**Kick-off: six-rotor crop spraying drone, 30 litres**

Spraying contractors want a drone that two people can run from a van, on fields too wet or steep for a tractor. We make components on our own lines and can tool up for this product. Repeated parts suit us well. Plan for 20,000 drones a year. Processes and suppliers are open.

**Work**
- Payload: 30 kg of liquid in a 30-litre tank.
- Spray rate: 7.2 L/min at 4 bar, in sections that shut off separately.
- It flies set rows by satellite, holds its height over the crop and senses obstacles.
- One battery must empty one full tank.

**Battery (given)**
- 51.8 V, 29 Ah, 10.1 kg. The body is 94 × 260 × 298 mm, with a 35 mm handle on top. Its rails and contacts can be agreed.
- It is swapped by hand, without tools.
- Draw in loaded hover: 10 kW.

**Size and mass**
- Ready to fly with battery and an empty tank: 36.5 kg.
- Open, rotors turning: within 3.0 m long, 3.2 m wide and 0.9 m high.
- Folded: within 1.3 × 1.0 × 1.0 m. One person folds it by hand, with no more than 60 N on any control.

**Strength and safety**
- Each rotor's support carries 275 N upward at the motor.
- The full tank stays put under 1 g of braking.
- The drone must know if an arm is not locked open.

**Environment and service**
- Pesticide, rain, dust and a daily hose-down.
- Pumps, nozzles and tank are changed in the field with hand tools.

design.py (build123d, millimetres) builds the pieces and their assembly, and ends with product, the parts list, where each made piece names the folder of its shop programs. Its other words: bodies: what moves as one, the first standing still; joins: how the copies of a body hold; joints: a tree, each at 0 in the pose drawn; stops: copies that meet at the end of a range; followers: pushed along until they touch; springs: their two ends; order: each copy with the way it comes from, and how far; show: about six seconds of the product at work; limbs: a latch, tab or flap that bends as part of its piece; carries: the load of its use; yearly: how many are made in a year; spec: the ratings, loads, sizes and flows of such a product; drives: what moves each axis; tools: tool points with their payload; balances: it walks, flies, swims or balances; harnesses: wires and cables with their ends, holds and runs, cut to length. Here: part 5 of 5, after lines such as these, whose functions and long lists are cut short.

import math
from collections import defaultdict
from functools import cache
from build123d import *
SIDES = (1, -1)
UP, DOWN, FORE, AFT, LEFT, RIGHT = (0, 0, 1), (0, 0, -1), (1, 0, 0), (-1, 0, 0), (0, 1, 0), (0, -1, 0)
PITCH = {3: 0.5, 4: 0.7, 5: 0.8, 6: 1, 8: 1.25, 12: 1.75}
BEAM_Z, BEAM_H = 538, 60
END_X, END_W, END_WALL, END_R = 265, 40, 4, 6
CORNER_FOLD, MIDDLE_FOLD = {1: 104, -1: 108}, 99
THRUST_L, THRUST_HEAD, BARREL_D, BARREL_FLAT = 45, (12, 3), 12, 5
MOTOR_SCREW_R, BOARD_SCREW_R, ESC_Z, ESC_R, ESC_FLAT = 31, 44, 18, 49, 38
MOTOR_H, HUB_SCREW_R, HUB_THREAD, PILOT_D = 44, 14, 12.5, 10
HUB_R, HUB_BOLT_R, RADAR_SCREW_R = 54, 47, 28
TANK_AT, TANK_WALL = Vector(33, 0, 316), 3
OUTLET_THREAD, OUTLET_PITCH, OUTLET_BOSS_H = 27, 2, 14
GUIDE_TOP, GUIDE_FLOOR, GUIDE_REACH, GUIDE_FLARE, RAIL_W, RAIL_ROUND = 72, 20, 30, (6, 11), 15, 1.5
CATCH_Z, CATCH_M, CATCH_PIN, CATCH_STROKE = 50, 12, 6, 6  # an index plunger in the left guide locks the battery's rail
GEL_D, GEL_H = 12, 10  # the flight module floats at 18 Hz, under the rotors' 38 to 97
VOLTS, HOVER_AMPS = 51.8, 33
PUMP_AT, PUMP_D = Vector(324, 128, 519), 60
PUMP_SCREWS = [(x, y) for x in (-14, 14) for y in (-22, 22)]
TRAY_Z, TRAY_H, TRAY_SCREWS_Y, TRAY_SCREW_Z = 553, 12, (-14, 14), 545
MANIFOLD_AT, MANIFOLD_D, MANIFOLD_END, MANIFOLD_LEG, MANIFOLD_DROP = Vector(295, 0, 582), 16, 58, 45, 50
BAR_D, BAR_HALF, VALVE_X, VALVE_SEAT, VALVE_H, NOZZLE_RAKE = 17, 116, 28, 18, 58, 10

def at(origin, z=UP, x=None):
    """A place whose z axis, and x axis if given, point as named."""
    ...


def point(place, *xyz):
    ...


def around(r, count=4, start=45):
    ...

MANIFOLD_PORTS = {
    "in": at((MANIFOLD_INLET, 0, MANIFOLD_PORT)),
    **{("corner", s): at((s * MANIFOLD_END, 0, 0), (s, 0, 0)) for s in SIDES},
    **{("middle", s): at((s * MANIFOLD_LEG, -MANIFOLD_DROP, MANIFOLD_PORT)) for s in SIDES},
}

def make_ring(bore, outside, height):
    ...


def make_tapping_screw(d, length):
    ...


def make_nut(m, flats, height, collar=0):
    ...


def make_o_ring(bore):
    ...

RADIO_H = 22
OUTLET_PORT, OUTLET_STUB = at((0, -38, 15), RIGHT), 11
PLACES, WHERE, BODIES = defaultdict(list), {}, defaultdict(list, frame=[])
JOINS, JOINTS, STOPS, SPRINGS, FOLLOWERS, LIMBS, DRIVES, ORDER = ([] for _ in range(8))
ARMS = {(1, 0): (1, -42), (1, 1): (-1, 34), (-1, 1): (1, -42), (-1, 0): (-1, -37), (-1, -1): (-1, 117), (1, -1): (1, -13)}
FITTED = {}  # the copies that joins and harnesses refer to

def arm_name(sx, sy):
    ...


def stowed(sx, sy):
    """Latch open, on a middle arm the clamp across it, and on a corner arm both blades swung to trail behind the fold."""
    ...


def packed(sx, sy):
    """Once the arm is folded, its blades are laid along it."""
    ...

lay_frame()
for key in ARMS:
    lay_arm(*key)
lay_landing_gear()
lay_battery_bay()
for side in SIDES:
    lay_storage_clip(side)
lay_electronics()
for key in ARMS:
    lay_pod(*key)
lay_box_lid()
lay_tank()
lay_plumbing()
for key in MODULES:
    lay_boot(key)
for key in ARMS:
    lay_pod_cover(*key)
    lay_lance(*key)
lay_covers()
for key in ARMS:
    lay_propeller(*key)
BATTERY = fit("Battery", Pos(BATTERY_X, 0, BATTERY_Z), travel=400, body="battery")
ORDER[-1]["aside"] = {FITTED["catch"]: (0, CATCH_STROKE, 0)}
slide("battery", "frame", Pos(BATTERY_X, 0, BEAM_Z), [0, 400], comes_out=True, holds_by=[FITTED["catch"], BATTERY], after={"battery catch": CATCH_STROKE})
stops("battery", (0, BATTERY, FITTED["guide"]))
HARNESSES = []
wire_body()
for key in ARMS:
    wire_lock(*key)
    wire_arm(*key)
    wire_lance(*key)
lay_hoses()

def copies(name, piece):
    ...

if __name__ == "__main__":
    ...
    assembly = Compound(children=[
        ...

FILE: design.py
        *copies("Tapping screw 2.9x9.5", make_tapping_screw(2.9, 9.5)),  # Tapping screw 2.9x9.5
        *copies("Tapping screw 2.9x13", make_tapping_screw(2.9, 13)),  # Tapping screw 2.9x13
        *copies("Tapping screw 3.5x16", make_tapping_screw(3.5, 16)),  # Tapping screw 3.5x16
        *copies("Locknut M4", make_nut(4, 7, 3.2, 1.8)),  # Locknut M4
        *copies("Locknut M6", make_nut(6, 10, 5.2, 1.8)),  # Locknut M6
        *copies("Washer M6", make_ring(6.4, 12, 1.6)),  # Washer M6
        *copies("Locknut M8", make_nut(8, 13, 6.8, 2.4)),  # Locknut M8
        *copies("Thin nut M6", make_nut(6, 10, 3)),  # Thin nut M6
        *copies("Washer M8", make_ring(8.4, 16, 1.6)),  # Washer M8
        *copies("O-ring 10", make_o_ring(10)),  # O-ring 10
        *copies("O-ring 12", make_o_ring(12)),  # O-ring 12
        *copies("O-ring 14", make_o_ring(14)),  # O-ring 14
        *copies("O-ring 27", make_o_ring(27)),  # O-ring 27
    ])


def made(folder, material, finish, **more):
    return {"folder": folder, "material": material, "finish": finish, **more}


def bought(name, material, finish, grams, *threads, **more):
    return {"bought": name, "material": material, "finish": finish, "grams": grams, **({"threads": list(threads)} if threads else {}), **more}


def stainless(standard):
    return {"bought": standard, "material": "stainless steel 304", "finish": "stainless steel"}


def thread(male, d, start, stop, pitch=None):
    return {"male": male, "d": d, "pitch": pitch or PITCH[d], "from": tuple(start), "to": tuple(stop)}


ALLOY, CASTING, NYLON = "aluminium 6061-T6", "aluminium A380", "PA6-GF30"
ANODISED, PAINTED, BLACK, GREY = "black anodised", "#1b1c1e paint", "#1c1d20 plastic", "#aeb8c0 plastic"
MOTOR = "brushless outrunner motor 10018, 77 KV, 52 V, 3600 W"
PUMP = "plunger pump with brushless motor and driver, 52 V 60 W, 4 L/min at 4 bar, with relief valve"
PLUNGER = "index plunger M12x1.5, pin 6, travel 6, no rest position"
SOCKET = "blade battery socket, 60 V 250 A, two floating power contacts and three signal contacts"
COUPLING = "M12 cable connector pair, 3-pole, IP67: straight plug, angled socket with lock ring"
NOZZLE = "flat fan spray nozzle 110-01 with lockable swivel elbow M14x1 and bayonet cap"
ROTORS = {f"{arm_name(*key)} rotor": hand for key, (hand, _) in ARMS.items()}
SPRAYING = {**{joint: 1080 * hand for joint, hand in ROTORS.items()}, "left pump": 1440, "right pump": 1440}
STOWED = {joint: SPRAYING.get(joint, 0) + value for key in ARMS for joint, value in stowed(*key).items()}
PACKED = {joint: SPRAYING.get(joint, 0) + value for key in ARMS for joint, value in packed(*key).items()}
MANIFOLD_FRONT, FIRST_VALVE = at(MANIFOLD_AT, FORE, LEFT), WHERE[FITTED["valves", 1, 1][0]]
FLOWS = [  # through a manifold, and from a valve to a nozzle's seat
    {"of": "water", "bar": 4, "in": tuple(point(MANIFOLD_FRONT * MANIFOLD_PORTS["in"], 0, 0, 10)), "out": tuple(point(MANIFOLD_FRONT * MANIFOLD_PORTS["middle", -1], 0, 0, 10)), "bore": 4},
    {"of": "water", "bar": 4, "in": tuple(point(FIRST_VALVE, 0, 0, VALVE_H - 5)), "out": tuple(point(FIRST_VALVE, VALVE_X + BAR_HALF + 5, 0, -VALVE_SEAT)), "bore": 3},
]

product = {
    "name": "Six-rotor crop spraying drone, 30 litres",
    "yearly": 20000,
    "pieces": {
        "End beam": made("end_beam", ALLOY, ANODISED),
        "Side beam left": made("side_beam_left", ALLOY, ANODISED),
        "Side beam right": made("side_beam_right", ALLOY, ANODISED),
        "Corner plate": made("corner_plate", ALLOY, ANODISED),
        "Fork front left": made("fork_front_left", CASTING, PAINTED),
        "Fork front right": made("fork_front_right", CASTING, PAINTED),
        "Fork rear left": made("fork_rear_left", CASTING, PAINTED),
        "Fork rear right": made("fork_rear_right", CASTING, PAINTED),
        "Middle stub": made("middle_stub", CASTING, PAINTED),
        "Arm root": made("arm_root", CASTING, PAINTED),
        "Latch lever": made("latch_lever", CASTING, PAINTED),
        "Latch barrel": made("latch_barrel", "stainless steel 303", "stainless steel"),
        "Cam roller": made("cam_roller", "stainless steel 420", "stainless steel"),
        "Latch spring": made("latch_spring", "stainless spring steel 301", "stainless steel"),
        "Storage clip": made("storage_clip", NYLON, BLACK),
        "Cable grommet": made("cable_grommet", "rubber EPDM", "black rubber"),
        "Arm tube front left": made("arm_tube_front_left", ALLOY, ANODISED),
        "Arm tube front right": made("arm_tube_front_right", ALLOY, ANODISED),
        "Arm tube rear left": made("arm_tube_rear_left", ALLOY, ANODISED),
        "Arm tube rear right": made("arm_tube_rear_right", ALLOY, ANODISED),
        "Arm tube middle": made("arm_tube_middle", ALLOY, ANODISED),
        "Motor mount": made("motor_mount", CASTING, PAINTED),
        "Pod cover": made("pod_cover", NYLON, BLACK),
        "Pod cover with socket": made("pod_cover_with_socket", NYLON, BLACK),
        "Corner pod seal": made("corner_pod_seal", "rubber EPDM", "black rubber"),
        "Middle pod seal": made("middle_pod_seal", "rubber EPDM", "black rubber"),
        "Phase grommet": made("phase_grommet", "rubber EPDM", "black rubber"),
        "Hose band": made("hose_band", "PA6", BLACK),
        "Twin hose band": made("twin_hose_band", "PA6", BLACK),
        "Stub band": made("stub_band", "PA6", BLACK),
        "Camera saddle": made("camera_saddle", NYLON, BLACK),
        "Blade CCW": made("blade_ccw", NYLON, "#5b6066 plastic"),
        "Blade CW": made("blade_cw", NYLON, "#5b6066 plastic"),
        "Blade bush": made("blade_bush", "sintered bronze", "bronze"),
        "Blade clamp": made("blade_clamp", ALLOY, ANODISED),
        "Clamp spacer": made("clamp_spacer", ALLOY, ANODISED),
        "Skid loop": made("skid_loop", ALLOY, ANODISED),
        "Skid sleeve": made("skid_sleeve", "rubber EPDM", "black rubber"),
        "Leg bracket A": made("leg_bracket_a", CASTING, PAINTED),
        "Leg bracket B": made("leg_bracket_b", CASTING, PAINTED),
        "Brace": made("brace", ALLOY, ANODISED),
        "Brace clamp A": made("brace_clamp_a", NYLON, BLACK),
        "Brace clamp B": made("brace_clamp_b", NYLON, BLACK),
        "Brace hub": made("brace_hub", NYLON, BLACK),
        "Arm clamp": made("arm_clamp", NYLON, BLACK),
        "Tank": made("tank", "HDPE", "#ece0b4 plastic"),
        "Tank cap": made("tank_cap", "PP", "#a9a59a plastic"),
        "Cap gasket": made("cap_gasket", "foam", "black rubber"),
        "Tank pad": made("tank_pad", "foam", "black rubber"),
        "Tank stop": made("tank_stop", NYLON, BLACK),
        "Tank keeper": made("tank_keeper", NYLON, BLACK),
        "Plug holder": made("plug_holder", NYLON, BLACK),
        "Battery guide": made("battery_guide", NYLON, BLACK),
        "Power box": made("power_box", NYLON + " V0", BLACK),
        "Power box lid": made("power_box_lid", NYLON + " V0", BLACK),
        "Box lap seal": made("box_lap_seal", "foam", "black rubber"),
        "Box end seal": made("box_end_seal", "foam", "black rubber"),
        "Socket seal": made("socket_seal", "foam", "black rubber"),
        "Module case": made("module_case", CASTING, PAINTED),
        "Module cap": made("module_cap", "PC-ABS V0", BLACK),
        "Case gasket": made("case_gasket", "rubber EPDM", "black rubber"),
        "Flight plug boot": made("flight_plug_boot", "rubber EPDM", "black rubber"),
        "Spray plug boot": made("spray_plug_boot", "rubber EPDM", "black rubber"),
        "Distribution board": made("distribution_board", "FR4", "green"),
        "Flight board": made("flight_board", "FR4", "green"),
        "Spray board": made("spray_board", "FR4", "green"),
        "Speed controller": made("speed_controller", "FR4", "green"),
        "Thermal pad": made("thermal_pad", "silicone", "grey rubber"),
        "Canopy": made("canopy", "PC-ABS", GREY),
        "Tail cover": made("tail_cover", "PC-ABS", GREY),
        "Chin cover": made("chin_cover", "PC-ABS", "#3a3438 plastic"),
        "Antenna socket": made("antenna_socket", NYLON, BLACK),
        "Pump bracket left": made("pump_bracket_left", NYLON, BLACK),
        "Pump bracket right": made("pump_bracket_right", NYLON, BLACK),
        "Manifold": made("manifold", "PP-GF30", BLACK),
        "Manifold plug": made("manifold_plug", "PP-GF30", BLACK),
        "Corner lance A": made("corner_lance_a", "PP-GF30", BLACK),
        "Corner lance B": made("corner_lance_b", "PP-GF30", BLACK),
        "End lance": made("end_lance", "PP-GF30", BLACK),
        "Lance damper": made("lance_damper", "rubber EPDM", "black rubber"),
        "Motor base": bought(MOTOR, "aluminium", ANODISED, 110, *(thread(False, 5, (x, y, 0), (x, y, 8.5)) for x, y in around(MOTOR_SCREW_R))),
        "Motor stator": bought(MOTOR, "copper on silicon steel", "copper", 350),
        "Motor bearing": bought(MOTOR, "bearing steel", "steel", 20),
        "Motor magnets": bought(MOTOR, "NdFeB", "nickel", 90),
        "Motor bell": bought(MOTOR, "aluminium and steel", ANODISED, 170, *(thread(False, 5, (x, y, MOTOR_H), (x, y, MOTOR_H - HUB_THREAD)) for x, y in around(HUB_SCREW_R))),
        "Pump body": bought(PUMP, "PP-GF30 head on an aluminium motor", BLACK, 440, *(thread(False, 4, (x, y, TRAY_Z - PUMP_AT.Z), (x, y, TRAY_Z - PUMP_AT.Z - 10)) for x, y in PUMP_SCREWS)),
        "Pump shaft": bought(PUMP, "stainless steel", "steel", 110),
        "Flow meter": bought("two-channel electromagnetic flow meter, 5 V, 0.25 to 20 L/min", "PP", BLACK, 110),
        "Solenoid valve": bought("solenoid spray valve 12 V 3 W, normally closed, M12x1, 8 mm hose", "PP", BLACK, 55, thread(True, 12, (0, 0, 0), (0, 0, -7.5), 1)),
        "Nozzle body": bought(NOZZLE, "PP", BLACK, 10, thread(True, 14, (0, 0, 0), (0, 0, -8), 1)),
        "Nozzle cap": bought(NOZZLE, "acetal", "#c8381e plastic", 5),
        "Hose union": bought("hose union M10x1 with nut, for 8 x 6 hose", "PP", BLACK, 3, thread(True, 10, (0, 0, 0), (0, 0, -7), 1)),
        "Tank outlet": bought("screw-in tank outlet M27x2 with 100 mesh filter and shut-off cock, 12 mm hose", "PP", BLACK, 45, thread(True, OUTLET_THREAD, (0, 0, 0), (0, 0, -OUTLET_STUB), OUTLET_PITCH)),
        "Outlet boss": bought("spin-weld tank boss M27x2", "HDPE", "#ece0b4 plastic", 9, thread(False, OUTLET_THREAD, (0, 0, -OUTLET_BOSS_H), (0, 0, 0), OUTLET_PITCH)),
        "Level gauge": bought("float level sensor 370 mm, barbed 19 mm stem, 5 V", "PP", "dark grey plastic", 70),
        "Gauge plug": bought(COUPLING, "TPU", BLACK, 14),
        "Gauge lock ring": bought(COUPLING, "stainless steel", "stainless steel", 9),
        "Gauge socket": bought(COUPLING, "TPU", BLACK, 16),
        "Cap vent": bought("push-in breather valve, 12 mm hole", "PP", "grey plastic", 2),
        "Pod vent": bought("snap-in membrane vent, 6.5 mm hole", "PA6", BLACK, 0.2),
        "Battery": bought("lithium battery pack 14S, 51.8 V 29 Ah, with protection board on CAN, thermistor, fuse, precharge and power switch", "PC", "#4c4c50 plastic", 10100),
        "Battery socket": bought(SOCKET, "PBT-GF30 V0", BLACK, 78),
        "Socket contact": bought(SOCKET, "silver-plated copper", "silver", 6),
        "Radar": bought("omnidirectional radar sensor 24 GHz, 12 V 12 W", "PC", "#2c2a2e plastic", 420, *(thread(False, 4, (x, y, 0), (x, y, -12)) for x, y in around(RADAR_SCREW_R, 4, 0))),
        "Upward radar": bought("upward radar sensor 24 GHz, 12 V 4 W", "PC", "dark grey plastic", 70, thread(True, 8, (0, 0, 0), (0, 0, -10))),
        "Radio module": bought("radio link and dual RTK receiver module, 12 V 8 W", "aluminium", ANODISED, 160, thread(False, 8, (0, 0, RADIO_H), (0, 0, RADIO_H - 12))),
        "Satellite antenna": bought("helical GNSS antenna with coaxial lead", "ASA", GREY, 35),
        "Aerial": bought("rod antenna 2.4 and 5.8 GHz with coaxial lead, M6 stud", "ABS", BLACK, 12, thread(True, 6, (0, 0, 0), (0, 0, 7))),
        "Camera": bought("FPV camera with two spotlights, 12 V 4 W", "aluminium", ANODISED, 75),
        "Lock sensor": bought("flat Hall switch, potted, two M3 holes, 5 V", "PBT", BLACK, 6),
        "Lock magnet": {"bought": "MAGNET 5x3"},
        "Gel mount": bought("vibration mount 12 x 10, gel, M4 stud and M4 socket", "silicone", "grey rubber", 2.5, thread(True, 4, (0, 0, 0), (0, 0, -END_WALL)), thread(False, 4, (0, 0, GEL_H), (0, 0, GEL_H - 6))),
        "Port grommet": bought("top-hat tank grommet, 24 mm hole, 19 mm stem", "rubber FKM", "black rubber", 4),
        "Index plunger body": bought(PLUNGER, "stainless steel", "stainless steel", 16, thread(True, CATCH_M, (0, 0, -1), (0, 0, -GUIDE_FLOOR), 1.5)),
        "Index plunger pin": bought(PLUNGER, "stainless steel", BLACK, 16),
        "Cam pin": bought("hardened dowel pin 5 m6 x 14, stainless C1, ISO 8734", "hardened stainless steel, 52 HRC", "ground steel", 2.1),
        "Spring pin": bought("slotted spring pin 5 x 8, stainless, ISO 8752", "stainless spring steel 301", "stainless steel", 0.7),
        "Snap bush 25": bought("nylon snap-in cable grommet for a 25 mm hole", "PA6", BLACK, 0.4, flexible=True),
        "Snap bush 22": bought("nylon snap-in cable grommet for a 22 mm hole", "PA6", BLACK, 0.4, flexible=True),
        "Snap bush 12": bought("nylon snap-in cable grommet for a 12 mm hole", "PA6", BLACK, 0.4, flexible=True),
        "Hose clip": bought("nylon P-clip 8 mm, 10 wide, M4, black", "PA6", BLACK, 0.75, flexible=True),
        "Pivot bolt": bought("shoulder screw 10 x 70, M8, ISO 7379", "stainless steel", "stainless steel", 57, thread(True, 8, (0, 0, -2.7), (0, 0, -13))),
        "Blade bolt": bought("shoulder screw 8 x 16, M6, ISO 7379, 12.9, black zinc flake", "alloy steel 12.9", "blackened steel", 13.5, thread(True, 6, (0, 0, -2.7), (0, 0, -11))),
        "Pivot bush": bought("flanged plain bush 10 x 12 x 10, flange 18, plastic", "filled pa6 with solid lubricant", "dark grey plastic", 0.71),
        "Blade washer": bought("ptfe washer M8, 8.2 x 30 x 2", "ptfe", BLACK, 2.8),
        "Blind rivet": bought("blind rivet 4 x 8, dome, aluminium, grip 3 to 5", "aluminium AlMg3.5", ANODISED, 0.8, set=True),
        "Latch pin": stainless("ISO2338 5x24"),
        "Thrust screw": bought("stop bolt M6 x 45, hardened flat head 12 x 3, key socket in the tail, zinc flake", "alloy steel, head 55 HRC", "zinc steel", 11, thread(True, 6, (0, 0, THRUST_HEAD[1] + 1), (0, 0, THRUST_HEAD[1] + THRUST_L))),
        "Disc springs": bought("disc springs 12.5 x 6.2 x 0.7, DIN 2093 A, stainless, a stack of six nested pairs", "stainless spring steel 301", "stainless steel", 6),
        "Screw M3x8": stainless("ISO4762 M3x8"),
        "Screw M3x16": stainless("ISO4762 M3x16"),
        "Screw M4x8": stainless("ISO4762 M4x8"),
        "Screw M4x10": stainless("ISO4762 M4x10"),
        "Screw M4x12": stainless("ISO4762 M4x12"),
        "Screw M4x14": stainless("ISO4762 M4x14"),
        "Screw M4x20": stainless("ISO4762 M4x20"),
        "Screw M4x35": stainless("ISO4762 M4x35"),
        "Screw M4x45": stainless("ISO4762 M4x45"),
        "Screw M5x10": stainless("ISO4762 M5x10"),
        "Screw M5x30": stainless("ISO4762 M5x30"),
        "Screw M6x12": stainless("ISO4762 M6x12"),
        "Button screw M3x8": stainless("ISO7380 M3x8"),
        "Tapping screw 2.9x9.5": stainless("TAPPING 2.9x9.5"),
        "Tapping screw 2.9x13": stainless("TAPPING 2.9x13"),
        "Tapping screw 3.5x16": stainless("TAPPING 3.5x16"),
        "Locknut M4": stainless("ISO10511 M4"),
        "Locknut M6": stainless("ISO7040 M6"),
        "Washer M6": stainless("ISO7089 M6"),
        "Locknut M8": stainless("ISO7040 M8"),
        "Thin nut M6": stainless("ISO4035 M6"),
        "Washer M8": stainless("ISO7089 M8"),
        "O-ring 10": {"bought": "ORING 10x1.5", "material": "rubber FKM"},
        "O-ring 12": {"bought": "ORING 12x1.5", "material": "rubber FKM"},
        "O-ring 14": {"bought": "ORING 14x1.5", "material": "rubber FKM"},
        "O-ring 27": {"bought": "ORING 27x1.5", "material": "rubber FKM"},
    },
    "bodies": dict(BODIES),
    "joins": JOINS,
    "joints": JOINTS,
    "stops": STOPS,
    "followers": FOLLOWERS,
    "springs": SPRINGS,
    "limbs": LIMBS,
    "drives": DRIVES,
    "balances": True,
    "tools": [{"on": "Tank-1", "at": (TANK_AT.X, 0, BEAM_Z), "payload_kg": 30}],
    "carries": [{"on": ["Tank-1"], "newtons": 300}],  # a liquid, which presses on floor and walls alike
    "harnesses": HARNESSES,
    "order": ORDER,
    "show": [
        {"move": SPRAYING, "seconds": 3, "steady": True},
        {"move": {joint: value for joint, value in STOWED.items() if "latch" not in joint}, "seconds": 0.6},
        {"move": {joint: value for joint, value in STOWED.items() if "latch" in joint}, "seconds": 0.4},
        {"move": {f"{arm_name(1, sy)} fold": CORNER_FOLD[1] for sy in SIDES}, "seconds": 0.8},
        {"move": {**{f"{arm_name(-1, sy)} fold": CORNER_FOLD[-1] for sy in SIDES}, "front fold": MIDDLE_FOLD, "rear fold": MIDDLE_FOLD}, "seconds": 1},
        {"move": PACKED, "seconds": 0.5},
    ],
    "spec": {
        "grams": 36500,
        "size": [None, None, 790],
        "volts": VOLTS,
        "watts": 10000,
        "flows": FLOWS,
        "loads": [{"on": FITTED[("mount", *key)], "newtons": 275, "way": UP} for key in ((1, 0), (1, 1), (-1, 1))],  # 1.5 times a rotor's peak thrust
    },
}
